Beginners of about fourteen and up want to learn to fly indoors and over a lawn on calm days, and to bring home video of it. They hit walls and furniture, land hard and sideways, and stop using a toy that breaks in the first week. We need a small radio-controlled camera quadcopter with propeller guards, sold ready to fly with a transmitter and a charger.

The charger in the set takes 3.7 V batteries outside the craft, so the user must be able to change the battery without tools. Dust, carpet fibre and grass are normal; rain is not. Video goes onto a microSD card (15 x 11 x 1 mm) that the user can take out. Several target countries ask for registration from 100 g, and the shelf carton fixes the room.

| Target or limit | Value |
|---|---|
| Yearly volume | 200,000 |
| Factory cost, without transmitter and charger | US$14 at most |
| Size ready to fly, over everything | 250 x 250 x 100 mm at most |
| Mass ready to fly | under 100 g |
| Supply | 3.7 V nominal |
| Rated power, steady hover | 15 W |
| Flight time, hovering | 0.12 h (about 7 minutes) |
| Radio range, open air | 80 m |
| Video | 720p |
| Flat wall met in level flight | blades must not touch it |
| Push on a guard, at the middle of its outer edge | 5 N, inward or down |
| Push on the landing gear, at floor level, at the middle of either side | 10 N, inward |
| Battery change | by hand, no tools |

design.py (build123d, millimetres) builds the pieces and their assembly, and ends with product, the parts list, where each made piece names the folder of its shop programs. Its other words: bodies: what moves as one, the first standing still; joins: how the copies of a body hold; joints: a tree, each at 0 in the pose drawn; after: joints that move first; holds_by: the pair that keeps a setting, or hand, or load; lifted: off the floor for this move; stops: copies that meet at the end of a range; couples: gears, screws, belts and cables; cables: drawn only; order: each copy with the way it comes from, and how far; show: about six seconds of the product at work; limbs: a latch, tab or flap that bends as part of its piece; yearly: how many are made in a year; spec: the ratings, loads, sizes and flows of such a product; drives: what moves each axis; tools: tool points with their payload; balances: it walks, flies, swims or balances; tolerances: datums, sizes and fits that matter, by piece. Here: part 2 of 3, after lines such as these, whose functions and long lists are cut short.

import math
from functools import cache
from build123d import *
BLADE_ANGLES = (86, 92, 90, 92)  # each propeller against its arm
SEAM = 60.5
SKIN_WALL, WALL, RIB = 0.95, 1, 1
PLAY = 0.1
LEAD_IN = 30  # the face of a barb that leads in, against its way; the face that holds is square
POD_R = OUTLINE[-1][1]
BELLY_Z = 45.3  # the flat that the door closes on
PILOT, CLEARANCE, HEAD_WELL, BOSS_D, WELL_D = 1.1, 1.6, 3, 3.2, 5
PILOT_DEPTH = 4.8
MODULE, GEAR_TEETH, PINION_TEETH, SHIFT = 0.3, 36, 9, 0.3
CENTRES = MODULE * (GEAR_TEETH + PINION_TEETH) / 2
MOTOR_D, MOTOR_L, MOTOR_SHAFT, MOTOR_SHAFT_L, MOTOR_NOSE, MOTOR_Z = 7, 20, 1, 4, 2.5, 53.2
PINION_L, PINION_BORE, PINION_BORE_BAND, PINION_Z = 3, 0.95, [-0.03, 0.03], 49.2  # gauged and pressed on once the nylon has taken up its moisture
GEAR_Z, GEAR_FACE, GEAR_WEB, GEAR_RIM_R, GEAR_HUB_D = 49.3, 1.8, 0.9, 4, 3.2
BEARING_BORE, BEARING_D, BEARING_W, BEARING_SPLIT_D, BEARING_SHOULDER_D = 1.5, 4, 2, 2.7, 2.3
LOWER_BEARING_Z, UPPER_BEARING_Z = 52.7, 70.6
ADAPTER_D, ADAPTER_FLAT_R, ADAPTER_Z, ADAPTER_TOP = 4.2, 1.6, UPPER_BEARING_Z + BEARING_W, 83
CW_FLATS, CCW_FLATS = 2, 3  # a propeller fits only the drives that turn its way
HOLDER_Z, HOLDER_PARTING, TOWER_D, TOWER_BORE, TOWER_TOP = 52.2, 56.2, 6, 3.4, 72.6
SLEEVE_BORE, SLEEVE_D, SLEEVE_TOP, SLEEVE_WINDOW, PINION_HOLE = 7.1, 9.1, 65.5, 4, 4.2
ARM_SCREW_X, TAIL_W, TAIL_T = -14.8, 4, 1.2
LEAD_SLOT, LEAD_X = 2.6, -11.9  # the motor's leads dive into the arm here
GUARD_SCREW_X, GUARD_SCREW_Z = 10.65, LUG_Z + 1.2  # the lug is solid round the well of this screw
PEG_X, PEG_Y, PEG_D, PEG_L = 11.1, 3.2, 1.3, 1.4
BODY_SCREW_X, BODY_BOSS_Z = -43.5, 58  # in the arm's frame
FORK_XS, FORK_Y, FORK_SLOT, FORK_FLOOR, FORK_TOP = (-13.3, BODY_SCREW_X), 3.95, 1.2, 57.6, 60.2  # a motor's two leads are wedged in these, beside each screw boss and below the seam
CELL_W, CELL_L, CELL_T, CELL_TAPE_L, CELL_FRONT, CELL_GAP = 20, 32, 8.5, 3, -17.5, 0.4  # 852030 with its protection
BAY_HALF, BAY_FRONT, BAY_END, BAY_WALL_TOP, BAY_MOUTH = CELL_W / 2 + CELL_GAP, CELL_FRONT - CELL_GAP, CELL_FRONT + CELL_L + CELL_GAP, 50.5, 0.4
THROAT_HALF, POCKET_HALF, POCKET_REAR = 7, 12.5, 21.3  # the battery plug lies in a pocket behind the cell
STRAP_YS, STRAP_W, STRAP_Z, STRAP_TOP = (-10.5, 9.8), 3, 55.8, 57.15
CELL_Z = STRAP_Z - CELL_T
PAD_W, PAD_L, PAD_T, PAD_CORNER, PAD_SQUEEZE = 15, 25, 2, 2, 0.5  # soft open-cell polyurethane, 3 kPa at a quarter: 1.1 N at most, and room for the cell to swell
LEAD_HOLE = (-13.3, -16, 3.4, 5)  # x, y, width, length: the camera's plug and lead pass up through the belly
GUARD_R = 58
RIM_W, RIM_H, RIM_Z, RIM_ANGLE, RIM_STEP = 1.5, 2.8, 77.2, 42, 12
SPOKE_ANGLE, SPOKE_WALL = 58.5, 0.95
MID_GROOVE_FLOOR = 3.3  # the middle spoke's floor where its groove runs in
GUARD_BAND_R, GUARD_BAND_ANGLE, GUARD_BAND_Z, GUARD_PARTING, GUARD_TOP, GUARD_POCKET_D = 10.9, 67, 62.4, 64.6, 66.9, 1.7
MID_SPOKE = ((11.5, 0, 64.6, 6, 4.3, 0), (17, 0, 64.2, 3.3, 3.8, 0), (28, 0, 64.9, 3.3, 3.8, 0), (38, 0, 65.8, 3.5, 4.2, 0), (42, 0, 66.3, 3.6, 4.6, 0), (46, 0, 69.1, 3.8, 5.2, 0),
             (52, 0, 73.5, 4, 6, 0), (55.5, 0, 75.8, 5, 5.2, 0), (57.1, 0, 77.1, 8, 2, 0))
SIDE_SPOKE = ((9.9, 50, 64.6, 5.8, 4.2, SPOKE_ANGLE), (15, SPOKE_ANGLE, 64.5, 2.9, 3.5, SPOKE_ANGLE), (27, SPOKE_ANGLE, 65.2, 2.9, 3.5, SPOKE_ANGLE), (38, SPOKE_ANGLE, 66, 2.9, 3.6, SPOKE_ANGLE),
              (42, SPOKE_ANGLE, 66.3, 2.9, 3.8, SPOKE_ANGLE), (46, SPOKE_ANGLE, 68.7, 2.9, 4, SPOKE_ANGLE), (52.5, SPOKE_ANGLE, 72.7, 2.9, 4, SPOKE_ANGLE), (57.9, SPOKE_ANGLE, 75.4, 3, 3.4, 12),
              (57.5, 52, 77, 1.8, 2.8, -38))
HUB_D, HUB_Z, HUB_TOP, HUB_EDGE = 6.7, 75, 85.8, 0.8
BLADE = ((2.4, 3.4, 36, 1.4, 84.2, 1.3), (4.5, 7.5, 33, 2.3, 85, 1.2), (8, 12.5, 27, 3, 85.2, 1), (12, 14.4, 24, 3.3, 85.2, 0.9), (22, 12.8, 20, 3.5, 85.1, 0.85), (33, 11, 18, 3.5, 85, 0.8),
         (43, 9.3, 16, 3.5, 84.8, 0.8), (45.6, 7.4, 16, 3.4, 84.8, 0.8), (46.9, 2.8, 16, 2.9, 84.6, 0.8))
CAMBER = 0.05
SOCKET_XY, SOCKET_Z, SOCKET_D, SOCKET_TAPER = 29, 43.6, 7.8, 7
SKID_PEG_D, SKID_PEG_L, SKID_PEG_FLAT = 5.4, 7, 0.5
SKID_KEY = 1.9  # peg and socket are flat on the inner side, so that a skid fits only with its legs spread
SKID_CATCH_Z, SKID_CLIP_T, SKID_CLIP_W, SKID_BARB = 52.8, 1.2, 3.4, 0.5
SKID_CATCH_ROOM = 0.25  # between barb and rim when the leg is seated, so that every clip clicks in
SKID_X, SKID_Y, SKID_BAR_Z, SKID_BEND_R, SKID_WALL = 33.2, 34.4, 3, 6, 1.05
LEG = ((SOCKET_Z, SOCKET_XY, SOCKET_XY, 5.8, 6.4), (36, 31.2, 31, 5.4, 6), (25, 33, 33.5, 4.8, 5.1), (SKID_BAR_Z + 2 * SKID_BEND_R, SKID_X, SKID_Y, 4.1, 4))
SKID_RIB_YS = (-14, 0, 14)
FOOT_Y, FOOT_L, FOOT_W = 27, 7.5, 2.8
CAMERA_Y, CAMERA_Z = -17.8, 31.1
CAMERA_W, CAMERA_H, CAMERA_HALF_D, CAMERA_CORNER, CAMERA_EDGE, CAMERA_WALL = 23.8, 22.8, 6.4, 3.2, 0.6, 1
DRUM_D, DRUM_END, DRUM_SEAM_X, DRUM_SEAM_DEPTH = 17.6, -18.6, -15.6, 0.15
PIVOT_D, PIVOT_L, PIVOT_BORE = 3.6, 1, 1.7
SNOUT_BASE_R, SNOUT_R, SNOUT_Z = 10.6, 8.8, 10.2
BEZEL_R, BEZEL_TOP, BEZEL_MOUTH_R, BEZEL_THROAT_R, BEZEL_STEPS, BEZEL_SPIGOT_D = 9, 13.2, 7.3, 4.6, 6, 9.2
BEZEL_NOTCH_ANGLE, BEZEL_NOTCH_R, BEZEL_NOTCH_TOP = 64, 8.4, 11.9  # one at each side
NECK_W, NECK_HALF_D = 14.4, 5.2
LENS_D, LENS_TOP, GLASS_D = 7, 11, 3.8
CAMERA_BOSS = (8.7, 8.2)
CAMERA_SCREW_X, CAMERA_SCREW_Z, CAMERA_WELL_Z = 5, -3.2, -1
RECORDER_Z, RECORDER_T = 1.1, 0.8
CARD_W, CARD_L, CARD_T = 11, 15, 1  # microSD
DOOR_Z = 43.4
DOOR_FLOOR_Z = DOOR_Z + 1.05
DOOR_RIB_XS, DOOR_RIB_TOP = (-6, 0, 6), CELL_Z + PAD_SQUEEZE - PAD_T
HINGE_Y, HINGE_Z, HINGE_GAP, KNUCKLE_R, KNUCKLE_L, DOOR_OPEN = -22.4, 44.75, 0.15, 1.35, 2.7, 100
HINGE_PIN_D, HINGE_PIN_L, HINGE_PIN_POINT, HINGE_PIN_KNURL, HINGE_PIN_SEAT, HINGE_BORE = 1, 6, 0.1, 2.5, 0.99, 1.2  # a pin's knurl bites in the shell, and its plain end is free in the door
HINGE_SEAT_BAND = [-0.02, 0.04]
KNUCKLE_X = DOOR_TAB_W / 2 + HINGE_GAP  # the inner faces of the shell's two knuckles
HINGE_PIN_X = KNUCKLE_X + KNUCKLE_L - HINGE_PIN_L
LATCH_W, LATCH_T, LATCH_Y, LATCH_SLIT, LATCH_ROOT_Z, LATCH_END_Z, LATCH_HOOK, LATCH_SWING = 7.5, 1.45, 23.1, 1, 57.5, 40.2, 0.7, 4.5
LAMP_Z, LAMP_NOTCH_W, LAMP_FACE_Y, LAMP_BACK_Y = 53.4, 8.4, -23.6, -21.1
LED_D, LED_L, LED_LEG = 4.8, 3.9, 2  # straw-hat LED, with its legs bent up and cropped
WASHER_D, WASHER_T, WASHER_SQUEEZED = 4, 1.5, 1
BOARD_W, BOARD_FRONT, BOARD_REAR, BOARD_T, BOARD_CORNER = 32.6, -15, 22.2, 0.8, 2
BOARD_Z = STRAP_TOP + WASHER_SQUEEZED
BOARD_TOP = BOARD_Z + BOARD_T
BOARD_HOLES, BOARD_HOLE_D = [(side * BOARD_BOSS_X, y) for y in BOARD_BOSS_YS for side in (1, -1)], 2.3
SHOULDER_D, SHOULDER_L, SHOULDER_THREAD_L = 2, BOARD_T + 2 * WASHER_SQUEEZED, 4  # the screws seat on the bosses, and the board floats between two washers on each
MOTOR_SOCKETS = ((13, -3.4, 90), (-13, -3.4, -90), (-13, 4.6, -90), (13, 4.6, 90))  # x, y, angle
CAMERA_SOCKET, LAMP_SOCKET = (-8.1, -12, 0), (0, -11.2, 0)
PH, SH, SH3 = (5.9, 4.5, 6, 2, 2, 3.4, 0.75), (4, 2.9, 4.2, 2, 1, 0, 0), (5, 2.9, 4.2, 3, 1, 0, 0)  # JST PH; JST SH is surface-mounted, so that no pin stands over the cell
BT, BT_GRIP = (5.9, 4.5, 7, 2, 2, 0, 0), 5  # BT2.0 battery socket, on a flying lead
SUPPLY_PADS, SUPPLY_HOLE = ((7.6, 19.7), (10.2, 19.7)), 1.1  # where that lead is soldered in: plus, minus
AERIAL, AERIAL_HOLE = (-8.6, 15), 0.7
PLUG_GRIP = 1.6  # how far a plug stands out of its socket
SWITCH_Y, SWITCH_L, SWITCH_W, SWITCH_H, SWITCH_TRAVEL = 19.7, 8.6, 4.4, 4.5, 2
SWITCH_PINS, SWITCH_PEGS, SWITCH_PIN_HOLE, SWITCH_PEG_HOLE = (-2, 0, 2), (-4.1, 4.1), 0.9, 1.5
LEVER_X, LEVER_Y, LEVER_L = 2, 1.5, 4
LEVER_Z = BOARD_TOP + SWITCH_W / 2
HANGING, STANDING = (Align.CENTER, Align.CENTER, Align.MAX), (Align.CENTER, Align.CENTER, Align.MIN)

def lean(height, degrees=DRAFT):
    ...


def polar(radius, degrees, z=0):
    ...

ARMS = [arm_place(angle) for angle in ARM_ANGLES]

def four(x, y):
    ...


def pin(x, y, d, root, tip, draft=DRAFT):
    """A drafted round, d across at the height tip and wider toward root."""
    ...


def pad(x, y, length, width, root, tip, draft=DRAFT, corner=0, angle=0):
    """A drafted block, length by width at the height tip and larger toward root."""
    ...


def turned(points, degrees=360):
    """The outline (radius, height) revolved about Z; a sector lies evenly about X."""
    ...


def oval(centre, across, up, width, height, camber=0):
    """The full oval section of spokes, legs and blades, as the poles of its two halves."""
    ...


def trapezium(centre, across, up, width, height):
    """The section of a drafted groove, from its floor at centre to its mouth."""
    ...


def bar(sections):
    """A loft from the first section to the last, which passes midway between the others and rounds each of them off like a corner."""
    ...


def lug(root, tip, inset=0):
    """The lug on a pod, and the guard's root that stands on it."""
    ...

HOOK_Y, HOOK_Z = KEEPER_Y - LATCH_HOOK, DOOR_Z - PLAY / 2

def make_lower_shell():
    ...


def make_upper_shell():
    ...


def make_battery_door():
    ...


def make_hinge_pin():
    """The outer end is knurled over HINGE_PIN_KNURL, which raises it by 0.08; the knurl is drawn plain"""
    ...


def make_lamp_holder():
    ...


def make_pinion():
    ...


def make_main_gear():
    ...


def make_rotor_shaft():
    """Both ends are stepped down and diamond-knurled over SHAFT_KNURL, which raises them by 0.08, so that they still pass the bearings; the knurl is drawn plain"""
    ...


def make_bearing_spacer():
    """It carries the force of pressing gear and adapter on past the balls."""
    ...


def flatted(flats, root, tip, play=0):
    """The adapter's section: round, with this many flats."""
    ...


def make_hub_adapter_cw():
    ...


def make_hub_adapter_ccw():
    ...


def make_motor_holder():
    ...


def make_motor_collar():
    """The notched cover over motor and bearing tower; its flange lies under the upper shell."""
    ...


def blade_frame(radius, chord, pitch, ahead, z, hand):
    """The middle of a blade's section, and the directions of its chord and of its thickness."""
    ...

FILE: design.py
def propeller(flats):
    """It turns counter-clockwise, seen from above."""
    with BuildPart() as prop:
        blade = bar([oval(*blade_frame(*row[:5], 1), row[1], row[5], CAMBER) for row in BLADE])
        add([blade, blade.rotate(Axis.Z, 180)])
        with BuildPart() as hub:
            add(pin(0, 0, HUB_D, HUB_TOP, HUB_Z, 0.6))
            fillet(hub.edges().group_by(Axis.Z)[-1], HUB_EDGE)
        add(flatted(flats, HUB_Z, ADAPTER_TOP, PLAY), mode=Mode.SUBTRACT)
        add(pin(0, 0, ADAPTER_D, HUB_Z, HUB_Z + 0.5, 35), mode=Mode.SUBTRACT)  # lead-in
        with Locations((0, 0, HUB_TOP)):
            CounterBoreHole(CLEARANCE / 2, HEAD_WELL / 2, HUB_TOP - ADAPTER_TOP - WALL, HUB_TOP - ADAPTER_TOP)
    return prop.part


def make_propeller_ccw():
    return propeller(CCW_FLATS)


def make_propeller_cw():
    with BuildPart() as prop:
        add(propeller(CW_FLATS))
        mirror(about=Plane.XZ, mode=Mode.REPLACE)
    return prop.part


# ---- Guard

def spoke_section(radius, angle, z, width, depth, heading):
    return oval(polar(radius, angle, z), polar(1, heading + 90), (0, 0, 1), width, depth)


def spoke_grooves(wall):
    """The spokes are cored from above, the middle one only in its outer half"""
    def section(radius, angle, z, width, depth, heading, floor=SPOKE_WALL):
        return trapezium(polar(radius, angle, z - depth / 2 + floor - SPOKE_WALL + wall), polar(1, heading + 90), (0, 0, 1), width - 2 * wall, depth)

    first, last = ([(a + b) / 2 for a, b in zip(*pair)] for pair in (MID_SPOKE[2:4], MID_SPOKE[6:8]))
    middle = bar([section(*first, MID_GROOVE_FLOOR), *(section(*row) for row in (*MID_SPOKE[3:7], last))])
    side = bar([section(*row) for row in SIDE_SPOKE[1:7]])
    return [middle, side, side.mirror(Plane.XZ)]


def root_pockets(more=0):
    """The guard's root is cored from above, over each peg"""
    return [pin(PEG_X - 0.3, y, GUARD_POCKET_D + more, GUARD_TOP + 1, SEAM + 1.5 - more / 2) for y in (PEG_Y, -PEG_Y)]


def hoop_rows():
    """Out along one side spoke, round the rim and back along the other."""
    corner_r = (GUARD_R - RIM_W / 2) / math.cos(math.radians(RIM_STEP / 2))
    half = [*SIDE_SPOKE, *((corner_r, angle, RIM_Z, RIM_W, RIM_H, angle - 90) for angle in range(RIM_ANGLE, 0, -RIM_STEP))]
    return half + [(radius, -angle, z, width, depth, 180 - heading) for radius, angle, z, width, depth, heading in half[::-1]]


def make_guard():
    inner, slope = POD_R + PLAY, lean(GUARD_PARTING - SEAM)
    with BuildPart() as guard:
        add(bar([spoke_section(*row) for row in hoop_rows()]))
        add(bar([spoke_section(*row) for row in MID_SPOKE]))
        add(spoke_grooves(SPOKE_WALL), mode=Mode.SUBTRACT)
        add(turned([(POD_R - 1, GUARD_BAND_Z), (GUARD_BAND_R - slope, GUARD_BAND_Z), (GUARD_BAND_R, GUARD_PARTING), (GUARD_BAND_R - slope, GUARD_TOP), (POD_R - 1, GUARD_TOP)], 2 * GUARD_BAND_ANGLE))
        add([lug(GUARD_PARTING, SEAM), lug(GUARD_PARTING, GUARD_TOP)])
        add(turned([(0, SEAM), (inner + slope, SEAM), (inner, GUARD_PARTING), (inner + slope, GUARD_TOP), (0, GUARD_TOP)]), mode=Mode.SUBTRACT)  # it hugs the pod
        add([pin(PEG_X, y, PEG_D - PLAY, SEAM, SEAM - PEG_L, 1.5) for y in (PEG_Y, -PEG_Y)])
        add([pin(GUARD_SCREW_X, 0, PILOT, SEAM, GUARD_TOP, 0), *root_pockets()], mode=Mode.SUBTRACT)
    return guard.part


# ---- Skid

def skid_rows():
    """Down one leg and round the bend to the start of the bar: x, y, z, thickness, width, and how far the section is turned."""
    *_, thick, wide = LEG[-1]
    bend = [(SKID_X, SKID_Y, SKID_BAR_Z, thick, wide * math.sqrt(2), 45), (SKID_X, SKID_Y - 2 * SKID_BEND_R, SKID_BAR_Z, thick, wide, 90)]
    return [(x, y, z, thick, wide, 0) for z, x, y, thick, wide in LEG] + bend


def skid_peg():
    """A peg with a flat and a key face, and beside it a clip whose square barb points along Y and catches on the rim of the socket."""
    r, reach = SKID_PEG_D / 2, SKID_BARB + PLAY / 2
    crest = SKID_CATCH_Z + SKID_CATCH_ROOM
    top = crest + 0.3 + 0.7 / lean(1, LEAD_IN)
    with BuildPart(mode=Mode.PRIVATE) as clip:
        add(pin(0, 0, SKID_PEG_D, SOCKET_Z, crest, 0.5))
        with Locations((0, reach)):
            add(turned([(0, crest), (r, crest), (r, crest + 0.3), (r - 0.7, top), (0, top)]))
        add(pad(0, r - SKID_CLIP_T + 2, SKID_CLIP_W, 4, SOCKET_Z, top, 0), mode=Mode.INTERSECT)
    with BuildPart(mode=Mode.PRIVATE) as peg:
        add(pin(0, 0, SKID_PEG_D + 2 * lean(crest - SOCKET_Z - SKID_PEG_L, 0.5), SOCKET_Z, SOCKET_Z + SKID_PEG_L, 0.5))
        chamfer(peg.edges().group_by(Axis.Z)[-1], 0.4)
        split(bisect_by=Plane.XZ.offset(-SKID_PEG_FLAT))
        split(bisect_by=Plane.YZ.offset(-SKID_KEY))
    return [peg.part, clip.part]


def skid_grooves(wall):
    """Legs and bar are cored from the inner side, the bar between ribs."""
    half, (_, x, _, thick, wide) = skid_rows(), LEG[-1]
    rows = [tuple(a + (b - a) * 0.2 for a, b in zip(*half[:2])), *half[1:], (x, SKID_RIB_YS[-1] + wall / 2, SKID_BAR_Z, thick, wide, 90)]
    leg = bar([trapezium((x + thick / 2 - wall, y, z), Vector(0, 1, 0).rotate(Axis.X, -turn), (-1, 0, 0), wide - 2 * wall / math.cos(math.radians(turn % 90)), thick) for x, y, z, thick, wide, turn in rows])
    return [leg, leg.mirror(Plane.XZ), *(Rot(0, 90, 0) * pad(-SKID_BAR_Z, (a + b) / 2, wide - 2 * wall, b - a - wall, x - thick, x + thick / 2 - wall) for a, b in zip(SKID_RIB_YS, SKID_RIB_YS[1:]))]


def make_skid():
    half = skid_rows()
    rows = half + [(x, -y, z, thick, wide, 180 - turn) for x, y, z, thick, wide, turn in half[::-1]]
    with BuildPart() as skid:
        add(bar([oval((x, y, z), Vector(0, 1, 0).rotate(Axis.X, -turn), (1, 0, 0), wide, thick) for x, y, z, thick, wide, turn in rows]))
        add([pad(SKID_X, y, FOOT_W, FOOT_L, SKID_BAR_Z - 1, 0, 0, 0.8) for y in (FOOT_Y, -FOOT_Y)])
        pegs = [Pos(SOCKET_XY, SOCKET_XY) * part for part in skid_peg()]
        add(pegs + [part.mirror(Plane.XZ) for part in pegs])
        add(skid_grooves(SKID_WALL), mode=Mode.SUBTRACT)
    return skid.part


# ---- Camera

CAMERA_CORNERS = four(*CAMERA_BOSS)
CAMERA_SCREWS, CAMERA_PINS = CAMERA_CORNERS[::3], CAMERA_CORNERS[1:3]


def along_x(d, start, end):
    """A drafted round along X, d across at start."""
    return pin(0, 0, d - 2 * lean(abs(end - start), 0.5), start, end, 0.5).rotate(Axis.Y, 90)


def neck_room(more=0):
    """The front half of the neck is hollow."""
    return pad(0, CAMERA_H / 2 - CAMERA_WALL, NECK_W - 2 * CAMERA_WALL - 0.2 + more, 2 * (DOOR_Z - CAMERA_Z) - CAMERA_H - 0.2 + more, 0, NECK_HALF_D - CAMERA_WALL + more / 2, 1)


def camera_half(way):
    """Box, drum and pivot on one side of the joint, hollow: way is 1 in front and -1 behind."""
    wall, top = CAMERA_WALL, way * CAMERA_HALF_D
    drum = [(DRUM_END, 0), (DRUM_END - 0.15, 0), (DRUM_END, DRUM_D / 2 - 0.5), (DRUM_END + 0.5, DRUM_D / 2), (DRUM_SEAM_X - 0.25, DRUM_D / 2), (DRUM_SEAM_X, DRUM_D / 2 - DRUM_SEAM_DEPTH), (DRUM_SEAM_X + 0.25, DRUM_D / 2),
            (-CAMERA_W / 2 + 0.1, DRUM_D / 2), (-CAMERA_W / 2 + 0.4, CAMERA_HALF_D - 1), (-CAMERA_W / 2 + 0.4, 0)]
    hollow = [(DRUM_END + wall - 0.15, 0), (DRUM_END + wall, DRUM_D / 2 - wall), (-CAMERA_W / 2 - 0.85, DRUM_D / 2 - wall), (-CAMERA_W / 2 - 0.6, CAMERA_HALF_D - 1.5), (-CAMERA_W / 2 + 2, CAMERA_HALF_D - 1.5), (-CAMERA_W / 2 + 2, 0)]
    with BuildPart(mode=Mode.PRIVATE) as half:
        add(pad(0, 0, CAMERA_W, CAMERA_H, 0, top, 1, CAMERA_CORNER))
        fillet(half.edges().group_by(Axis.Z)[-1 if way > 0 else 0], CAMERA_EDGE)
        with BuildSketch():
            Polygon(*drum[:0:-1], align=None)
        revolve(axis=Axis((0, 0, 0), (way, 0, 0)), revolution_arc=180)
        add(along_x(PIVOT_D, CAMERA_W / 2 - 0.5, CAMERA_W / 2 + PIVOT_L))
        add(pad(0, CAMERA_H / 2, NECK_W, 2 * (DOOR_Z - CAMERA_Z - lean(NECK_HALF_D, 0.6)) - CAMERA_H, 0, way * NECK_HALF_D, 0.6))
        split(bisect_by=Plane.XY, keep=Keep.TOP if way > 0 else Keep.BOTTOM)
        add(pad(0, 0, CAMERA_W - 2 * wall, CAMERA_H - 2 * wall, 0, top - way * wall, 1, CAMERA_CORNER - wall), mode=Mode.SUBTRACT)
        with BuildSketch():
            Polygon(*hollow[::-1], align=None)
        revolve(axis=Axis.X, mode=Mode.SUBTRACT)
        add(along_x(PIVOT_BORE, CAMERA_W / 2 + PIVOT_L, CAMERA_W / 2 + PLAY), mode=Mode.SUBTRACT)
        add(pad(0, -CAMERA_H / 2, CARD_W + 0.6, 3 * wall, 0, way * (CARD_T / 2 + 0.2), 3), mode=Mode.SUBTRACT)  # card slot
    return half.part


def make_camera_front():
    wall, seat = CAMERA_WALL, RECORDER_Z + RECORDER_T
    with BuildPart() as front:
        add(camera_half(1))
        add(neck_room(), mode=Mode.SUBTRACT)
        with BuildSketch(Plane.XZ):  # the snout blends into the face
            with BuildLine():
                blend = ThreePointArc((SNOUT_BASE_R, CAMERA_HALF_D), (SNOUT_R + 0.5, CAMERA_HALF_D + 1.7), (SNOUT_R, SNOUT_Z))
                Polyline(blend @ 1, (0, SNOUT_Z), (0, CAMERA_HALF_D - wall), (SNOUT_BASE_R, CAMERA_HALF_D - wall), blend @ 0)
            make_face()
        revolve(axis=Axis.Z)
        add(turned([(0, CAMERA_HALF_D - wall), (SNOUT_BASE_R - 0.7, CAMERA_HALF_D - wall), (SNOUT_R - 0.45, CAMERA_HALF_D + 1.3), (SNOUT_R - 0.8, SNOUT_Z - wall), (BEZEL_SPIGOT_D / 2 + 0.05, SNOUT_Z - wall),
                    (BEZEL_SPIGOT_D / 2 + 0.05, SNOUT_Z), (0, SNOUT_Z)]), mode=Mode.SUBTRACT)
        for x, y in CAMERA_CORNERS:
            add(pad(x + math.copysign(0.85, x), y + math.copysign(0.85, y), 4.6, 4.6, CAMERA_HALF_D - CAMERA_EDGE, seat, 1, 1.9) & pad(0, 0, CAMERA_W - wall, CAMERA_H - wall, 0, CAMERA_HALF_D, 0, CAMERA_CORNER))
            add(pin(x, y, PILOT if (x, y) in CAMERA_SCREWS else PEG_D, seat, CAMERA_HALF_D - 0.8, 0), mode=Mode.SUBTRACT)
    return front.part


def neck_pilots():
    return [pin(x, -CAMERA_SCREW_Z, PILOT, DOOR_Z - CAMERA_Z, DOOR_Z - CAMERA_Z - PILOT_DEPTH, 0).rotate(Axis.X, -90) for x in (CAMERA_SCREW_X, -CAMERA_SCREW_X)]


def make_camera_back():
    back = -CAMERA_HALF_D + CAMERA_WALL
    with BuildPart() as case:
        add(camera_half(-1))
        for x, y in CAMERA_CORNERS:
            add([pin(x, y, WELL_D, back, 0, 0.5), pin(x, y, BOSS_D + 0.6, 0, RECORDER_Z)])
        add([pin(x, y, PEG_D - PLAY, RECORDER_Z, RECORDER_Z + RECORDER_T + PEG_L, 0.5) for x, y in CAMERA_PINS])
        add([pin(x, y, HEAD_WELL, -CAMERA_HALF_D, CAMERA_WELL_Z, 0.6) for x, y in CAMERA_CORNERS], mode=Mode.SUBTRACT)  # two take screws, two core the bosses out
        add([pin(x, y, CLEARANCE, CAMERA_WELL_Z, RECORDER_Z, 0) for x, y in CAMERA_SCREWS], mode=Mode.SUBTRACT)
        add([pad(x, CAMERA_H / 2 - 2.8, BOSS_D, 4.4, back, CAMERA_SCREW_Z + BOSS_D / 2) for x in (CAMERA_SCREW_X, -CAMERA_SCREW_X)])
        add(neck_pilots(), mode=Mode.SUBTRACT)
        add(pad(0, CAMERA_H / 2, LEAD_SLOT, 3, 0, -2.6, 2), mode=Mode.SUBTRACT)  # the lead leaves through the neck
    return case.part


def bezel_cuts():
    """A notch at each side, and a groove that cores the ring from behind."""
    groove = turned([(BEZEL_THROAT_R + 0.6, SNOUT_Z), (BEZEL_MOUTH_R + 0.1, SNOUT_Z), (BEZEL_MOUTH_R, BEZEL_TOP - 1.45)])
    notch = turned([(BEZEL_NOTCH_R - 0.05, SNOUT_Z), (BEZEL_R + 1, SNOUT_Z), (BEZEL_R + 1, BEZEL_NOTCH_TOP), (BEZEL_NOTCH_R, BEZEL_NOTCH_TOP)], BEZEL_NOTCH_ANGLE)
    return [notch, notch.rotate(Axis.Z, 180), groove]


def make_lens_bezel():
    throat, run = SNOUT_Z + WALL, (BEZEL_MOUTH_R - BEZEL_THROAT_R) / BEZEL_STEPS
    rise, bore, spigot = (BEZEL_TOP - throat) / BEZEL_STEPS, LENS_D / 2 + 0.15, BEZEL_SPIGOT_D / 2
    steps = [point for k in range(BEZEL_STEPS) for point in ((BEZEL_MOUTH_R - k * run, BEZEL_TOP - k * rise), (BEZEL_MOUTH_R - k * run - 0.05, BEZEL_TOP - (k + 1) * rise))]
    with BuildPart() as bezel:
        with BuildSketch(Plane.XZ):
            Polygon((bore, SNOUT_Z - 1.4), (spigot - 0.3, SNOUT_Z - 1.4), (spigot, SNOUT_Z - 1.1), (spigot, SNOUT_Z), (BEZEL_R, SNOUT_Z), (BEZEL_R - 0.1, BEZEL_TOP - 0.4), (BEZEL_R - 0.5, BEZEL_TOP), *steps, (bore, throat), align=None)
        revolve(axis=Axis.Z)
        add(bezel_cuts(), mode=Mode.SUBTRACT)
    return bezel.part


# ---- Board and cell pad

def socket_pins(kind, x, y, angle):
    return [(x + (p := polar((k - (kind[3] - 1) / 2) * kind[4], angle)).X, y + p.Y) for k in range(kind[3])]


def make_flight_board():
    with BuildPart() as board:
        with BuildSketch():
            with Locations((0, (BOARD_FRONT + BOARD_REAR) / 2)):
                RectangleRounded(BOARD_W, BOARD_REAR - BOARD_FRONT, BOARD_CORNER)
            for places, d in ((BOARD_HOLES, BOARD_HOLE_D), ([p for s in MOTOR_SOCKETS for p in socket_pins(PH, *s)], PH[6]), (SUPPLY_PADS, SUPPLY_HOLE),
                              ([(x, SWITCH_Y) for x in SWITCH_PINS], SWITCH_PIN_HOLE), ([(x, SWITCH_Y) for x in SWITCH_PEGS], SWITCH_PEG_HOLE), ([AERIAL], AERIAL_HOLE)):
                with Locations(*places):
                    Circle(d / 2, mode=Mode.SUBTRACT)
        extrude(amount=BOARD_T)
    return board.part


def make_cell_pad():
    with BuildPart() as foam:
        with BuildSketch():
            RectangleRounded(PAD_W, PAD_L, PAD_CORNER)
        extrude(amount=PAD_T)
    return foam.part


# ---- Bought parts

def make_motor_can():
    with BuildPart() as can:
        Cylinder(MOTOR_D / 2, MOTOR_L, align=STANDING)
        fillet(can.edges().group_by(Axis.Z)[0], 0.4)
        Cylinder(MOTOR_NOSE / 2, 0.5, align=HANGING)
        with Locations((0, 0, MOTOR_L)):
            Hole(MOTOR_D / 2 - 0.5, 0.4)  # the brush cap lies inside the rim
        add(pin(0, 0, MOTOR_SHAFT + 0.06, -1, MOTOR_L - 2, 0), mode=Mode.SUBTRACT)
    return can.part


def make_motor_shaft():
    with BuildPart() as shaft:
        add(pin(0, 0, MOTOR_SHAFT, -MOTOR_SHAFT_L, MOTOR_L - 3, 0))
        chamfer(shaft.edges().group_by(Axis.Z)[0], 0.1)
    return shaft.part


def ring(outside, bore, height):
    with BuildPart() as part:
        with BuildSketch():
            Circle(outside / 2)
            Circle(bore / 2, mode=Mode.SUBTRACT)
        extrude(amount=height)
    return part.part


def make_bearing_outer():
    return ring(BEARING_D, BEARING_SPLIT_D + 0.06, BEARING_W)


def make_bearing_inner():
    return ring(BEARING_SPLIT_D, BEARING_BORE, BEARING_W)


def make_sponge_washer():
    return ring(WASHER_D, SHOULDER_D, WASHER_T)


def tapping_screw(length):
    """Pan head, 1.4, with a cross recess."""
    with BuildPart() as screw:
        add(turned([(0, -length), (0.15, -length), (0.7, 1.1 - length), (0.7, 0), (1.35, 0), (1.35, 0.65), (0.95, 1.15), (0, 1.15)]))
        with Locations((0, 0, 1.15)):
            Box(1.5, 0.35, 0.7, align=HANGING, mode=Mode.SUBTRACT)
            Box(0.35, 1.5, 0.7, align=HANGING, mode=Mode.SUBTRACT)
    return screw.part


def make_screw_4():
    return tapping_screw(4)


def make_screw_5():
    return tapping_screw(5)


def make_screw_6():
    return tapping_screw(6)


def make_screw_8():
    return tapping_screw(8)


def make_shoulder_screw():
    """A tapping screw 1.4 with a plain shoulder under a wafer head, which bears on z = 0."""
    tip, head = -SHOULDER_L - SHOULDER_THREAD_L, WASHER_D / 2 - 0.2
    with BuildPart() as screw:
        add(turned([(0, tip), (0.15, tip), (0.7, tip + 1.1), (0.7, -SHOULDER_L), (SHOULDER_D / 2, -SHOULDER_L), (SHOULDER_D / 2, 0), (head, 0), (head, 0.35), (1, 0.7), (0, 0.7)]))
        with Locations((0, 0, 0.7)):
            Box(1.5, 0.35, 0.7, align=HANGING, mode=Mode.SUBTRACT)
            Box(0.35, 1.5, 0.7, align=HANGING, mode=Mode.SUBTRACT)
    return screw.part


def make_nose_led():
    """Its flange's front face is z = 0; the legs are bent up along Y."""
    with BuildPart() as led:
        Cylinder(LED_D / 2, LED_L, align=STANDING)
        fillet(led.edges().group_by(Axis.Z)[-1], LED_D / 2 - 0.3)
        Cylinder(LED_D / 2 + 0.45, 1, align=HANGING)
        with Locations((1.27, 0, -1), (-1.27, 0, -1)):
            Box(0.5, 0.5, 1, align=HANGING)
            with Locations((0, LED_LEG / 2, -0.5)):
                Box(0.5, LED_LEG, 0.5, align=HANGING)
    return led.part


def make_cell():
    with BuildPart() as cell:
        Box(CELL_W, CELL_L - CELL_TAPE_L, CELL_T, align=(Align.CENTER, Align.MIN, Align.MIN))
        fillet(cell.edges().filter_by(Axis.Y), 1.5)
    return cell.part


def make_cell_tape():
    with BuildPart() as tape:
        with Locations((0, CELL_L - CELL_TAPE_L, CELL_T / 2)):
            Box(CELL_W - 1.5, CELL_TAPE_L, CELL_T - 1.5, align=(Align.CENTER, Align.MIN, Align.CENTER))
        fillet(tape.edges().filter_by(Axis.X), 0.8)
    return tape.part

def socket(width, depth, height, poles, pitch, pin_length, hole):
    """A shrouded header with a keyway, standing on z = 0; its pins are drawn on its middle line"""
    with BuildPart() as header:
        Box(width, depth, height, align=STANDING)
        with Locations((0, 0, 1.2)):
            Box(width - 1, depth - 1, height, align=STANDING, mode=Mode.SUBTRACT)
            with Locations((0, depth / 2, 1)):
                Box(1.2, 2, height, align=STANDING, mode=Mode.SUBTRACT)
        if pin_length:
            with GridLocations(pitch, 0, poles, 1):
                Cylinder(hole / 2 - 0.08, pin_length, align=HANGING)
    return header.part


def plug(width, depth, height, *_, grip=PLUG_GRIP):
    with BuildPart() as housing:
        with Locations((0, 0, 1.2)):
            Box(width - 0.98, depth - 0.98, height - 1.2, align=STANDING)
            with Locations((0, depth / 2 - 0.5, 1.2)):
                Box(1, 0.8, height - 2.4, align=STANDING)  # key
        with Locations((0, 0, height)):
            Box(width - 0.98, depth - 0.2, grip, align=STANDING)
    return housing.part


def make_switch_body():
    with BuildPart() as body:
        Box(SWITCH_L, SWITCH_H, SWITCH_W, align=STANDING)
        with Locations((0, SWITCH_H / 2, SWITCH_W / 2)):
            Box(LEVER_X + SWITCH_TRAVEL, 2, LEVER_Y + 0.1, mode=Mode.SUBTRACT)
        with Locations(*[(x, 0) for x in SWITCH_PINS]):
            Box(0.6, 0.4, 3.2, align=HANGING)
        with Locations(*[(x, 0) for x in SWITCH_PEGS]):
            Box(0.3, 1.1, 3, align=HANGING)
    return body.part


def make_switch_lever():
    """Drawn switched on."""
    with BuildPart() as lever:
        with Locations((-SWITCH_TRAVEL / 2, SWITCH_H / 2 - 0.95, SWITCH_W / 2)):
            Box(LEVER_X, LEVER_L + 0.95, LEVER_Y, align=(Align.CENTER, Align.MIN, Align.CENTER))
    return lever.part


def make_recorder():
    """720p camera module: board, lens in its holder, processor and card socket."""
    front = RECORDER_Z + RECORDER_T
    with BuildPart() as module:
        with BuildSketch(Plane.XY.offset(RECORDER_Z)):
            RectangleRounded(2 * CAMERA_BOSS[0] + 3.6, 2 * CAMERA_BOSS[1] + 3.6, 1.8)
            with Locations(*CAMERA_CORNERS):
                Circle(CLEARANCE / 2, mode=Mode.SUBTRACT)
        extrude(amount=RECORDER_T)
        with Locations((0, 0, front)):
            Box(8.5, 8.5, 3, align=STANDING)
            Cylinder(LENS_D / 2, LENS_TOP - front, align=STANDING)
        with Locations((0, 0, LENS_TOP)):
            Hole(GLASS_D / 2, 0.8)
        with Locations((0, -2.8, RECORDER_Z)):
            Box(CARD_W + 1.2, CARD_L - 1.5, RECORDER_Z + CARD_T / 2 + 0.3, align=HANGING)
        with Locations((0, CARD_L / 2 - CAMERA_H / 2 - 0.4, 0)):
            Box(CARD_W + 0.1, CARD_L, CARD_T - 0.02, mode=Mode.SUBTRACT)
        with Locations((0, 7.5, front)):
            Box(8, 3.5, 0.9, align=STANDING)
    return module.part


def make_lens_glass():
    with BuildPart() as glass:
        add(pin(0, 0, GLASS_D, LENS_TOP - 0.8, LENS_TOP + 0.2, 0))
        fillet(glass.edges().group_by(Axis.Z)[-1], 0.8)
    return glass.part


def make_memory_card():
    with BuildPart() as card:
        with Locations((0, CARD_L / 2 - CAMERA_H / 2 - 0.4, 0)):
            Box(CARD_W, CARD_L, CARD_T)
    return card.part


# ---- Where the pieces stand

ROTORS = [arm * Rot(0, 0, angle) for arm, angle in zip(ARMS, BLADE_ANGLES)]
MOTORS = [arm * Pos(-CENTRES, 0, MOTOR_Z) for arm in ARMS]
CAMERA = Location((0, CAMERA_Y, CAMERA_Z), (90, 0, 0))
LED = Location((0, LAMP_BACK_Y, LAMP_Z), (90, 0, 0))
UPSIDE_DOWN = Rot(180, 0, 0)
MOTOR_PLUGS = [Location((x, y, BOARD_TOP), angle) for x, y, angle in MOTOR_SOCKETS]
LAMP_PLUG = Location((*LAMP_SOCKET[:2], BOARD_TOP))
CAMERA_PLUG = Location((*CAMERA_SOCKET[:2], BOARD_TOP))
CELL_PLUG = Plane((-(BT[2] + BT_GRIP) / 2, (BAY_END + POCKET_REAR) / 2, DOOR_RIB_TOP + BT[1] / 2), x_dir=(0, 1, 0), z_dir=(1, 0, 0)).location  # stowed across the pocket
SWITCH = Location((0, SWITCH_Y, BOARD_TOP))

if __name__ == "__main__":
    guard, skid, collar, holder, pinion, gear, shaft = make_guard(), make_skid(), make_motor_collar(), make_motor_holder(), make_pinion(), make_main_gear(), make_rotor_shaft()
    can, spindle, outer, inner, washer, spacer = make_motor_can(), make_motor_shaft(), make_bearing_outer(), make_bearing_inner(), make_sponge_washer(), make_bearing_spacer()
    screw_4, screw_5, screw_6, screw_8, shoulder_screw, hinge_pin = make_screw_4(), make_screw_5(), make_screw_6(), make_screw_8(), make_shoulder_screw(), make_hinge_pin()
    prop_cw, prop_ccw, adapter_cw, adapter_ccw, ph_socket, ph_plug = make_propeller_cw(), make_propeller_ccw(), make_hub_adapter_cw(), make_hub_adapter_ccw(), socket(*PH), plug(*PH)
    assembly = Compound(children=[
        Location() * make_lower_shell(),  # Lower shell-1
        Location() * make_upper_shell(),  # Upper shell-1
        Location() * make_battery_door(),  # Battery door-1
        *[Location((side * HINGE_PIN_X, HINGE_Y, HINGE_Z), (0, side * 90, 0)) * hinge_pin for side in (1, -1)],  # Hinge pin
        *[Rot(0, 0, angle) * skid for angle in (0, 180)],  # Skid
        *[arm * guard for arm in ARMS],  # Guard
        *[arm * collar for arm in ARMS],  # Motor collar
        *[arm * holder for arm in ARMS],  # Motor holder
        *[motor * can for motor in MOTORS],  # Motor can
        *[motor * spindle for motor in MOTORS],  # Motor shaft
        *[arm * Pos(-CENTRES, 0, PINION_Z) * pinion for arm in ARMS],  # Pinion
        *[arm * Location((0, 0, GEAR_Z), 180 / GEAR_TEETH) * gear for arm in ARMS],  # Main gear
        *[arm * Pos(0, 0, GEAR_Z) * shaft for arm in ARMS],  # Rotor shaft
        *[arm * Pos(0, 0, z) * outer for z in (LOWER_BEARING_Z, UPPER_BEARING_Z) for arm in ARMS],  # Bearing outer ring
        *[arm * Pos(0, 0, z) * inner for z in (LOWER_BEARING_Z, UPPER_BEARING_Z) for arm in ARMS],  # Bearing inner ring
        *[arm * Pos(0, 0, LOWER_BEARING_Z + BEARING_W) * spacer for arm in ARMS],  # Bearing spacer
        *[rotor * adapter_cw for rotor in ROTORS[::2]],  # Hub adapter CW
        *[rotor * adapter_ccw for rotor in ROTORS[1::2]],  # Hub adapter CCW
        *[rotor * prop_cw for rotor in ROTORS[::2]],  # Propeller CW
        *[rotor * prop_ccw for rotor in ROTORS[1::2]],  # Propeller CCW
        *[rotor * Pos(0, 0, ADAPTER_TOP + WALL) * screw_4 for rotor in ROTORS],  # Propeller screw
        *[arm * Pos(x, 0, top - WALL) * UPSIDE_DOWN * screw_6 for x, top in ((ARM_SCREW_X, HOLDER_PARTING), (BODY_SCREW_X, BODY_BOSS_Z)) for arm in ARMS],  # Shell screw
        *[arm * Pos(GUARD_SCREW_X, 0, GUARD_SCREW_Z) * UPSIDE_DOWN * screw_8 for arm in ARMS],  # Guard screw
        Location() * make_lamp_holder(),  # Lamp holder-1
        LED * make_nose_led(),  # Nose LED-1
        Pos(0, 0, BOARD_Z) * make_flight_board(),  # Flight board-1
        *[Pos(x, y, z) * washer for z in (STRAP_TOP, BOARD_TOP) for x, y in BOARD_HOLES],  # Sponge washer
        *[Pos(x, y, STRAP_TOP + SHOULDER_L) * shoulder_screw for x, y in BOARD_HOLES],  # Board screw
        SWITCH * make_switch_body(),  # Power switch-1
        SWITCH * make_switch_lever(),  # Switch lever-1
        *[place * ph_socket for place in MOTOR_PLUGS],  # Motor socket
        *[place * ph_plug for place in MOTOR_PLUGS],  # Motor plug
        LAMP_PLUG * socket(*SH),  # Lamp socket-1
        LAMP_PLUG * plug(*SH),  # Lamp plug-1
        CELL_PLUG * socket(*BT),  # Cell socket-1
        CELL_PLUG * plug(*BT, grip=BT_GRIP),  # Cell plug-1
        CAMERA_PLUG * socket(*SH3),  # Camera socket-1
        CAMERA_PLUG * plug(*SH3),  # Camera plug-1
        Pos(0, CELL_FRONT + PAD_L / 2 + 0.5, DOOR_RIB_TOP) * make_cell_pad(),  # Cell pad-1
        Pos(0, CELL_FRONT, CELL_Z) * make_cell(),  # Cell-1
        Pos(0, CELL_FRONT, CELL_Z) * make_cell_tape(),  # Cell protection-1
        CAMERA * make_camera_front(),  # Camera front-1
        CAMERA * make_camera_back(),  # Camera back-1
        CAMERA * make_lens_bezel(),  # Lens bezel-1
        CAMERA * make_recorder(),  # Camera module-1
        CAMERA * make_lens_glass(),  # Camera lens-1
        CAMERA * make_memory_card(),  # Memory card-1
        *[CAMERA * Pos(x, y, CAMERA_WELL_Z) * UPSIDE_DOWN * screw_6 for x, y in CAMERA_SCREWS],  # Camera screw
        *[Pos(x, CAMERA_Y - CAMERA_SCREW_Z, DOOR_FLOOR_Z) * screw_5 for x in (CAMERA_SCREW_X, -CAMERA_SCREW_X)],  # Neck screw
    ])


# ---- The product

FOUR = (1, 2, 3, 4)
ROTOR_NAMES = ("front left", "front right", "rear right", "rear left")
PROPELLERS = ("Propeller CW-1", "Propeller CCW-1", "Propeller CW-2", "Propeller CCW-2")
ADAPTERS = tuple(name.replace("Propeller", "Hub adapter") for name in PROPELLERS)
SPIN = (-1, 1, -1, 1)
UP, DOWN, AHEAD, ASTERN = [0, 0, 1], [0, 0, -1], [0, -1, 0], [0, 1, 0]
BLACK = "#1e1e20 plastic"
MOTOR = "coreless motor 7 x 20, shaft 1 x 4, 3.7 V, 1.4 A, 48000 rpm"
BEARING = "ball bearing 681XZZ 1.5 x 4 x 2"
CELL = "lithium polymer pouch cell 852030, 3.7 V, 425 mAh, 25 C, with protection board and thermistor"
RECORDER = "camera module 720p with lens and microSD recorder, 3.7 V, 0.25 A"
SLIDE = "right-angle slide switch OS102011MA1, 0.1 A, detented"


def copies(name, count=4):
    return [f"{name}-{k + 1}" for k in range(count)]


def at(place, *point):
    return [round(v, 3) for v in (place * Pos(*point)).position]


def way(place, *direction):
    return [round(v, 4) for v in ((place * Pos(*direction)).position - place.position).normalized()]


def made(folder, material, finish):
    return {"folder": folder, "material": material, "finish": finish}


def bought(name, material, finish, grams):
    return {"bought": name, "material": material, "finish": finish, "grams": grams}


LEAD_D, CELL_LEAD_D, BEND, INWARD = 0.6, 1.4, 3, [-1, 0, 0]


def lead(d, colour, corners, on_door=0):
    """A lead that runs straight between its corners and rounds each with a radius of BEND diameters. The first on_door corners move with the door."""
    corners = [Vector(*corner) for corner in corners]
    runs = [(b - a).normalized() for a, b in zip(corners, corners[1:])]
    stations = [(0, corners[0], runs[0])]
    for k, (corner, before, after) in enumerate(zip(corners[1:], runs, runs[1:]), 1):
        back = lean(BEND * d, before.get_angle(after) / 2)
        stations += [(k, corner - before * back, before), (k, corner + after * back, after)]
    stations.append((len(runs), corners[-1], runs[-1]))
    return {"d": d, "finish": f"{colour} plastic", "through": [["door" if k < on_door else "airframe", [round(v, 3) for v in point], [round(v, 4) for v in run]] for k, point, run in stations]}


def pole(place, kind, k, rise=0):
    """Where lead k enters a plug."""
    return at(place, (k - (kind[3] - 1) / 2) * kind[4], 0, kind[2] + PLUG_GRIP + rise)


def motor_lead(k, side, colour):
    """Over the collar, down into the arm, through the three forks and up to the board."""
    top, y, fork_y, fork_z, riser_x = MOTOR_Z + MOTOR_L - 0.4, side * LEAD_D, FORK_Y + side * LEAD_D / 2, FORK_FLOOR + 0.4, BODY_SCREW_X - 2.6
    above = pole(MOTOR_PLUGS[k], PH, side > 0, 2 + 0.7 * (side * SPIN[k] < 0))  # the lead to the far pole passes over the other
    arm = [(LEAD_X + 4, y, top), (LEAD_X + 4, y, top + 2), (LEAD_X, y, top + 2), (LEAD_X, y, SLEEVE_TOP - 0.7), (LEAD_X + 0.9, fork_y, SEAM + 1.2 + y), (LEAD_X + 0.9, fork_y, fork_z), (riser_x, fork_y, fork_z), (riser_x, fork_y, above[2])]
    return lead(LEAD_D, colour, [*(at(ARMS[k], *point) for point in arm), above, pole(MOTOR_PLUGS[k], PH, side > 0)])


def lamp_lead(k, colour):
    x, y, above = (k - 0.5) * 2.54, LAMP_BACK_Y + 1.75, pole(LAMP_PLUG, SH, k, 2)
    return lead(LEAD_D, colour, [(x, y, LAMP_Z + LED_LEG), (x, y, above[2]), above, pole(LAMP_PLUG, SH, k)])


def camera_lead(k, colour):
    """Up the camera's neck, along the door beside its hinge, and through the belly into a loop with 14 mm of slack, of which the opening door draws out 4."""
    aside, floor, (hole_x, hole_y, *_) = (k - 1) * 0.7, DOOR_FLOOR_Z + 0.4, LEAD_HOLE
    neck_y, run_y, loop_x, above = CAMERA_Y + 1.9, BAY_FRONT - 0.3 - aside * 0.9, -BOARD_W / 2 - 3, pole(CAMERA_PLUG, SH3, k, 1.9 + 0.6 * k)
    door = [(aside, CAMERA_Y - RECORDER_Z, CAMERA_Z + 7.5), (aside, neck_y, CAMERA_Z + 7.5), (aside, neck_y, floor), (aside - 2.4, run_y, floor), (-CAMERA_SCREW_X - 2.5, run_y, floor)]
    loop = [(hole_x, hole_y - aside, floor), (hole_x, hole_y - aside, BELLY_Z + 4.5), (loop_x, hole_y - aside, BELLY_Z + 4.5), (loop_x, hole_y - aside, above[2])]
    return lead(LEAD_D, colour, [*door, *loop, above, pole(CAMERA_PLUG, SH3, k)], len(door))


def flying_lead(k, colour):
    """About 50 mm from the board to the battery socket, which so hangs 33 mm out of the bay. Stowed, it crosses the pocket and turns in the hollow of a rear arm."""
    (x, y), end, z = SUPPLY_PADS[k], at(CELL_PLUG, (k - 0.5) * BT[4], 0, 0), BOARD_Z - 4.3 - 1.5 * k
    turn_x, turn_z = -POCKET_HALF - 6, end[2] + 8.5
    return lead(CELL_LEAD_D, colour, [(x, y, BOARD_Z), (x, y, z), (-5 - 2 * k, y, z), (turn_x + 6, end[1], turn_z), (turn_x, end[1], turn_z), (turn_x, end[1], end[2]), end])


def cell_lead(k, colour):
    """About 35 mm from the cell to its plug, stowed in the same way on the other side."""
    end, y, z = at(CELL_PLUG, (k - 0.5) * BT[4], 0, BT[2] + BT_GRIP), BAY_END + 0.9 + 1.5 * k, CELL_Z + 5.8
    turn_x, turn_z = POCKET_HALF + 5.5, end[2] + 8.5
    return lead(CELL_LEAD_D, colour, [(-3 * k, CELL_FRONT + CELL_L, z), (2.5 - k, y, z), (turn_x - 5.5, y, turn_z), (turn_x, y, turn_z), (turn_x, end[1], end[2]), end])


def drive_steps(k):
    return [{"group": f"motor {k}", "steps": [{"put": [f"Motor can-{k}", f"Motor shaft-{k}"]}, {"put": [f"Pinion-{k}"], "from": DOWN, "travel": 6}]},
            {"group": f"shaft {k}", "steps": [{"put": [f"Main gear-{k}"]}, {"put": [f"Rotor shaft-{k}"], "from": UP, "travel": 6}]},
            {"group": f"drive {k}", "steps": [
                {"put": [f"Motor holder-{k}"]},
                {"put": [f"Bearing outer ring-{k}", f"Bearing inner ring-{k}"], "from": DOWN, "travel": 6},
                {"put": [f"@shaft {k}"], "from": DOWN, "travel": 34},
                {"put": [f"Bearing spacer-{k}"], "from": UP, "travel": 26},
                {"put": [f"Bearing outer ring-{k + 4}", f"Bearing inner ring-{k + 4}"], "from": UP, "travel": 10},
                {"put": [ADAPTERS[k - 1]], "from": UP, "travel": 10},
                {"put": [f"@motor {k}"], "from": UP, "travel": 36}]},
            {"put": [f"@drive {k}"], "from": UP, "travel": 20}]


product = {
    "name": "Camera quadcopter with propeller guards",
    "yearly": 200000,
    "balances": True,
    "pieces": {
        "Lower shell": made("lower_shell", "ABS", BLACK),
        "Upper shell": made("upper_shell", "ABS", BLACK),
        "Battery door": made("battery_door", "ABS", BLACK),
        "Hinge pin": made("hinge_pin", "stainless steel 304", "steel"),
        "Skid": made("skid", "ABS", BLACK),
        "Guard": made("guard", "PP", BLACK),
        "Motor collar": made("motor_collar", "ABS", BLACK),
        "Motor holder": made("motor_holder", "PC", BLACK),
        "Pinion": made("pinion", "PA6", "white plastic"),
        "Main gear": made("main_gear", "acetal (POM)", "white plastic"),
        "Rotor shaft": made("rotor_shaft", "stainless steel 304", "steel"),
        "Bearing spacer": made("bearing_spacer", "aluminium 6063-T6", "aluminium"),
        "Hub adapter CW": made("hub_adapter_cw", "acetal (POM)", "white plastic"),
        "Hub adapter CCW": made("hub_adapter_ccw", "acetal (POM)", "white plastic"),
        "Propeller CW": made("propeller_cw", "PP", "#ee6f22 plastic"),
        "Propeller CCW": made("propeller_ccw", "PP", "#ee6f22 plastic"),
        "Lamp holder": made("lamp_holder", "ABS", BLACK),
        "Camera front": made("camera_front", "ABS", BLACK),
        "Camera back": made("camera_back", "ABS", BLACK),
        "Lens bezel": made("lens_bezel", "ABS", BLACK),
        "Flight board": made("flight_board", "FR4", "red"),
        "Cell pad": made("cell_pad", "foam", "dark grey foam"),
        "Motor can": bought(MOTOR, "steel, nickel plated", "nickel", 3.05),
        "Motor shaft": bought(MOTOR, "stainless steel", "steel", 0.15),
        "Bearing outer ring": bought(BEARING, "bearing steel", "steel", 0.07),
        "Bearing inner ring": bought(BEARING, "bearing steel", "steel", 0.04),
        "Nose LED": bought("LED 4.8 mm straw hat, white, 3 V 20 mA", "epoxy", "white", 0.15),
        "Sponge washer": bought("self-adhesive sponge washer 2 x 4 x 1.5", "foam", "dark grey foam", 0.01),
        "Power switch": bought(SLIDE, "zinc steel", "zinc steel", 0.35),
        "Switch lever": bought(SLIDE, "pom", "black plastic", 0.03),
        "Motor socket": bought("socket JST B2B-PH-K, 2 poles, 2 A", "nylon", "white plastic", 0.1),
        "Motor plug": bought("plug JST PHR-2, keyed, 2 poles, 2 A", "nylon", "white plastic", 0.08),
        "Lamp socket": bought("socket JST BM02B-SRSS, 2 poles, 1 A", "nylon", "white plastic", 0.05),
        "Lamp plug": bought("plug JST SHR-02V, keyed, 2 poles, 1 A", "nylon", "white plastic", 0.03),
        "Cell socket": bought("battery socket BT2.0 on a flying lead, 2 poles, 9 A", "nylon", "white plastic", 0.2),
        "Cell plug": bought("battery plug BT2.0, keyed, 2 poles, 9 A", "nylon", "white plastic", 0.2),
        "Camera socket": bought("socket JST BM03B-SRSS, 3 poles, 1 A", "nylon", "white plastic", 0.06),
        "Camera plug": bought("plug JST SHR-03V, keyed, 3 poles, 1 A", "nylon", "white plastic", 0.04),
        "Cell": bought(CELL, "cell in aluminium foil", "aluminium", 8.8),
        "Cell protection": bought(CELL, "polyimide tape over a board", "yellow", 0.5),
        "Camera module": bought(RECORDER, "FR4 and plastic", "black plastic", 2),
        "Camera lens": bought(RECORDER, "glass", "#3f6fb0 plastic", 0.03),
        "Memory card": bought("microSD card", "plastic", "black plastic", 0.25),
        "Propeller screw": {"bought": "TAPPING 1.4x4"},  # it only takes the lift: the adapter's flats take the torque
        "Neck screw": {"bought": "TAPPING 1.4x5"},
        **{name: {"bought": "TAPPING 1.4x6"} for name in ("Shell screw", "Camera screw")},
        "Guard screw": {"bought": "TAPPING 1.4x8"},
        "Board screw": {**bought("shoulder tapping screw 1.4 x 4, shoulder 2 x 2.8, wafer head, cross recess", "steel", "zinc steel", 0.15),
                        "threads": [{"male": True, "d": 1.4, "pitch": -0.63, "from": [0, 0, -SHOULDER_L], "to": [0, 0, -SHOULDER_L - SHOULDER_THREAD_L]}]},
    },
    "bodies": {
        "airframe": ["Lower shell-1"],
        **{f"{name} rotor": [f"Rotor shaft-{k}", f"Main gear-{k}", f"Bearing spacer-{k}", ADAPTERS[k - 1], prop, f"Propeller screw-{k}", f"Bearing inner ring-{k}", f"Bearing inner ring-{k + 4}"] for k, name, prop in zip(FOUR, ROTOR_NAMES, PROPELLERS)},
        **{f"{name} motor": [f"Motor shaft-{k}", f"Pinion-{k}"] for k, name in zip(FOUR, ROTOR_NAMES)},
        "switch lever": ["Switch lever-1"],
        "door": ["Battery door-1", "Cell pad-1", "Camera front-1", "Camera back-1", "Lens bezel-1", "Camera module-1", "Camera lens-1", "Memory card-1", *copies("Camera screw", 2), *copies("Neck screw", 2)],
    },
    "joins": [
        *([f"{a}-{k}", f"{b}-{k}", "press"] for k in FOUR for a, b in (("Pinion", "Motor shaft"), ("Main gear", "Rotor shaft"), ("Motor can", "Motor holder"))),  # knurls, and ribs round the can; the collar also traps the motor
        *([name, f"Rotor shaft-{k}", "press"] for k, name in zip(FOUR, ADAPTERS)),
        *([name, "Lower shell-1", "press"] for name in copies("Hinge pin", 2)),
        *([f"Bearing outer ring-{k + more}", f"Motor holder-{k}", "press"] for k in FOUR for more in (0, 4)),  # a light fit: shoulders, gear and adapter shut the bearings in
        *([name, "Flight board-1", "solder"] for name in (*copies("Motor socket"), "Lamp socket-1", "Camera socket-1", "Power switch-1")),
        *([name, name.replace("plug", "socket"), "press"] for name in (*copies("Motor plug"), "Lamp plug-1", "Cell plug-1", "Camera plug-1")),  # plugs hold by their contacts and detents and pull out by hand
        ["Nose LED-1", "Lamp holder-1", "glue"],
        ["Lens bezel-1", "Camera front-1", "glue"],
        ["Memory card-1", "Camera module-1", "press"],  # the socket's own latch holds the card
        ["Cell protection-1", "Cell-1", "glue"],  # welded to the tabs and taped on by the cell's maker
        ["Cell pad-1", "Battery door-1", "glue"],
        *([name, "Lower shell-1" if k < 4 else "Flight board-1", "glue"] for k, name in enumerate(copies("Sponge washer", 8))),  # each by its adhesive side
        *([name, "Lower shell-1", "snap"] for name in copies("Skid", 2)),
    ],
    "tolerances": {  # only their grip holds the pinions and the hinge pins
        "Pinion": {"features": [{"at": [0, 0, PINION_L / 2], "d": PINION_BORE, "size": PINION_BORE_BAND}]},
        "Lower shell": {"features": [{"at": [side * (KNUCKLE_X + KNUCKLE_L / 2), HINGE_Y, HINGE_Z], "d": HINGE_PIN_SEAT, "size": HINGE_SEAT_BAND} for side in (1, -1)]},
    },
    "joints": [
        *({"name": f"{name} rotor", "type": "hinge", "on": "airframe", "moves": f"{name} rotor", "at": at(arm, 0, 0, SEAM), "axis": UP} for name, arm in zip(ROTOR_NAMES, ARMS)),
        *({"name": f"{name} motor", "type": "hinge", "on": "airframe", "moves": f"{name} motor", "at": at(motor, 0, 0, 0), "axis": UP} for name, motor in zip(ROTOR_NAMES, MOTORS)),
        {"name": "power switch", "type": "slide", "on": "airframe", "moves": "switch lever", "at": [0, SWITCH_Y, LEVER_Z], "axis": [1, 0, 0], "range": [0, SWITCH_TRAVEL], "holds_by": ["Switch lever-1", "Power switch-1"]},
        {"name": "battery door", "type": "hinge", "on": "airframe", "moves": "door", "at": [0, HINGE_Y, HINGE_Z], "axis": [-1, 0, 0], "range": [0, DOOR_OPEN], "after": {"door latch": LATCH_SWING},
         "holds_by": ["Battery door-1", "Lower shell-1"], "lifted": True},  # the craft is taken in the hand to change the cell
    ],
    "limbs": [{"name": "door latch", "of": "Lower shell-1", "box": [[-(LATCH_W + LATCH_SLIT) / 2, HOOK_Y - 0.3, LATCH_END_Z - 1], [(LATCH_W + LATCH_SLIT) / 2, LATCH_Y + 2, LATCH_ROOT_Z - 0.2]],
               "at": [0, LATCH_Y + LATCH_T / 2, LATCH_ROOT_Z], "axis": [1, 0, 0], "range": [0, LATCH_SWING]}],
    "stops": [*({"joint": "power switch", "at": end, "between": ["Switch lever-1", "Power switch-1"]} for end in (0, SWITCH_TRAVEL)),
              {"joint": "battery door", "at": 0, "between": ["Battery door-1", "Lower shell-1"]}, {"joint": "battery door", "at": DOOR_OPEN, "between": ["Camera front-1", "Lower shell-1"]}],
    "couples": [{"follows": f"{name} motor", "drive": f"{name} rotor", "ratio": -GEAR_TEETH / PINION_TEETH, "between": [f"Pinion-{k}", f"Main gear-{k}"]} for k, name in zip(FOUR, ROTOR_NAMES)],
    # The motor gives 0.72 mN m an amp above 0.1 A, and the 4:1 stage passes 88%: 2.5 mN m at 1.1 A, and 3.3 at 1.4 A, to which the board limits it.
    # A propeller takes 2 mN m to hover at 7,000 rpm; on 3.4 V it turns 8,500 rpm, takes 3 mN m and lifts 32 g.
    "drives": [{"joint": f"{name} rotor", "by": [f"Motor can-{k}", f"Motor shaft-{k}"], "rated": 0.0025, "peak": 0.0033, "speed": 54000, "brake": False} for k, name in zip(FOUR, ROTOR_NAMES)],
    "tools": [{"on": "Camera module-1", "at": at(CAMERA, 0, 0, LENS_TOP), "payload_kg": 0}],
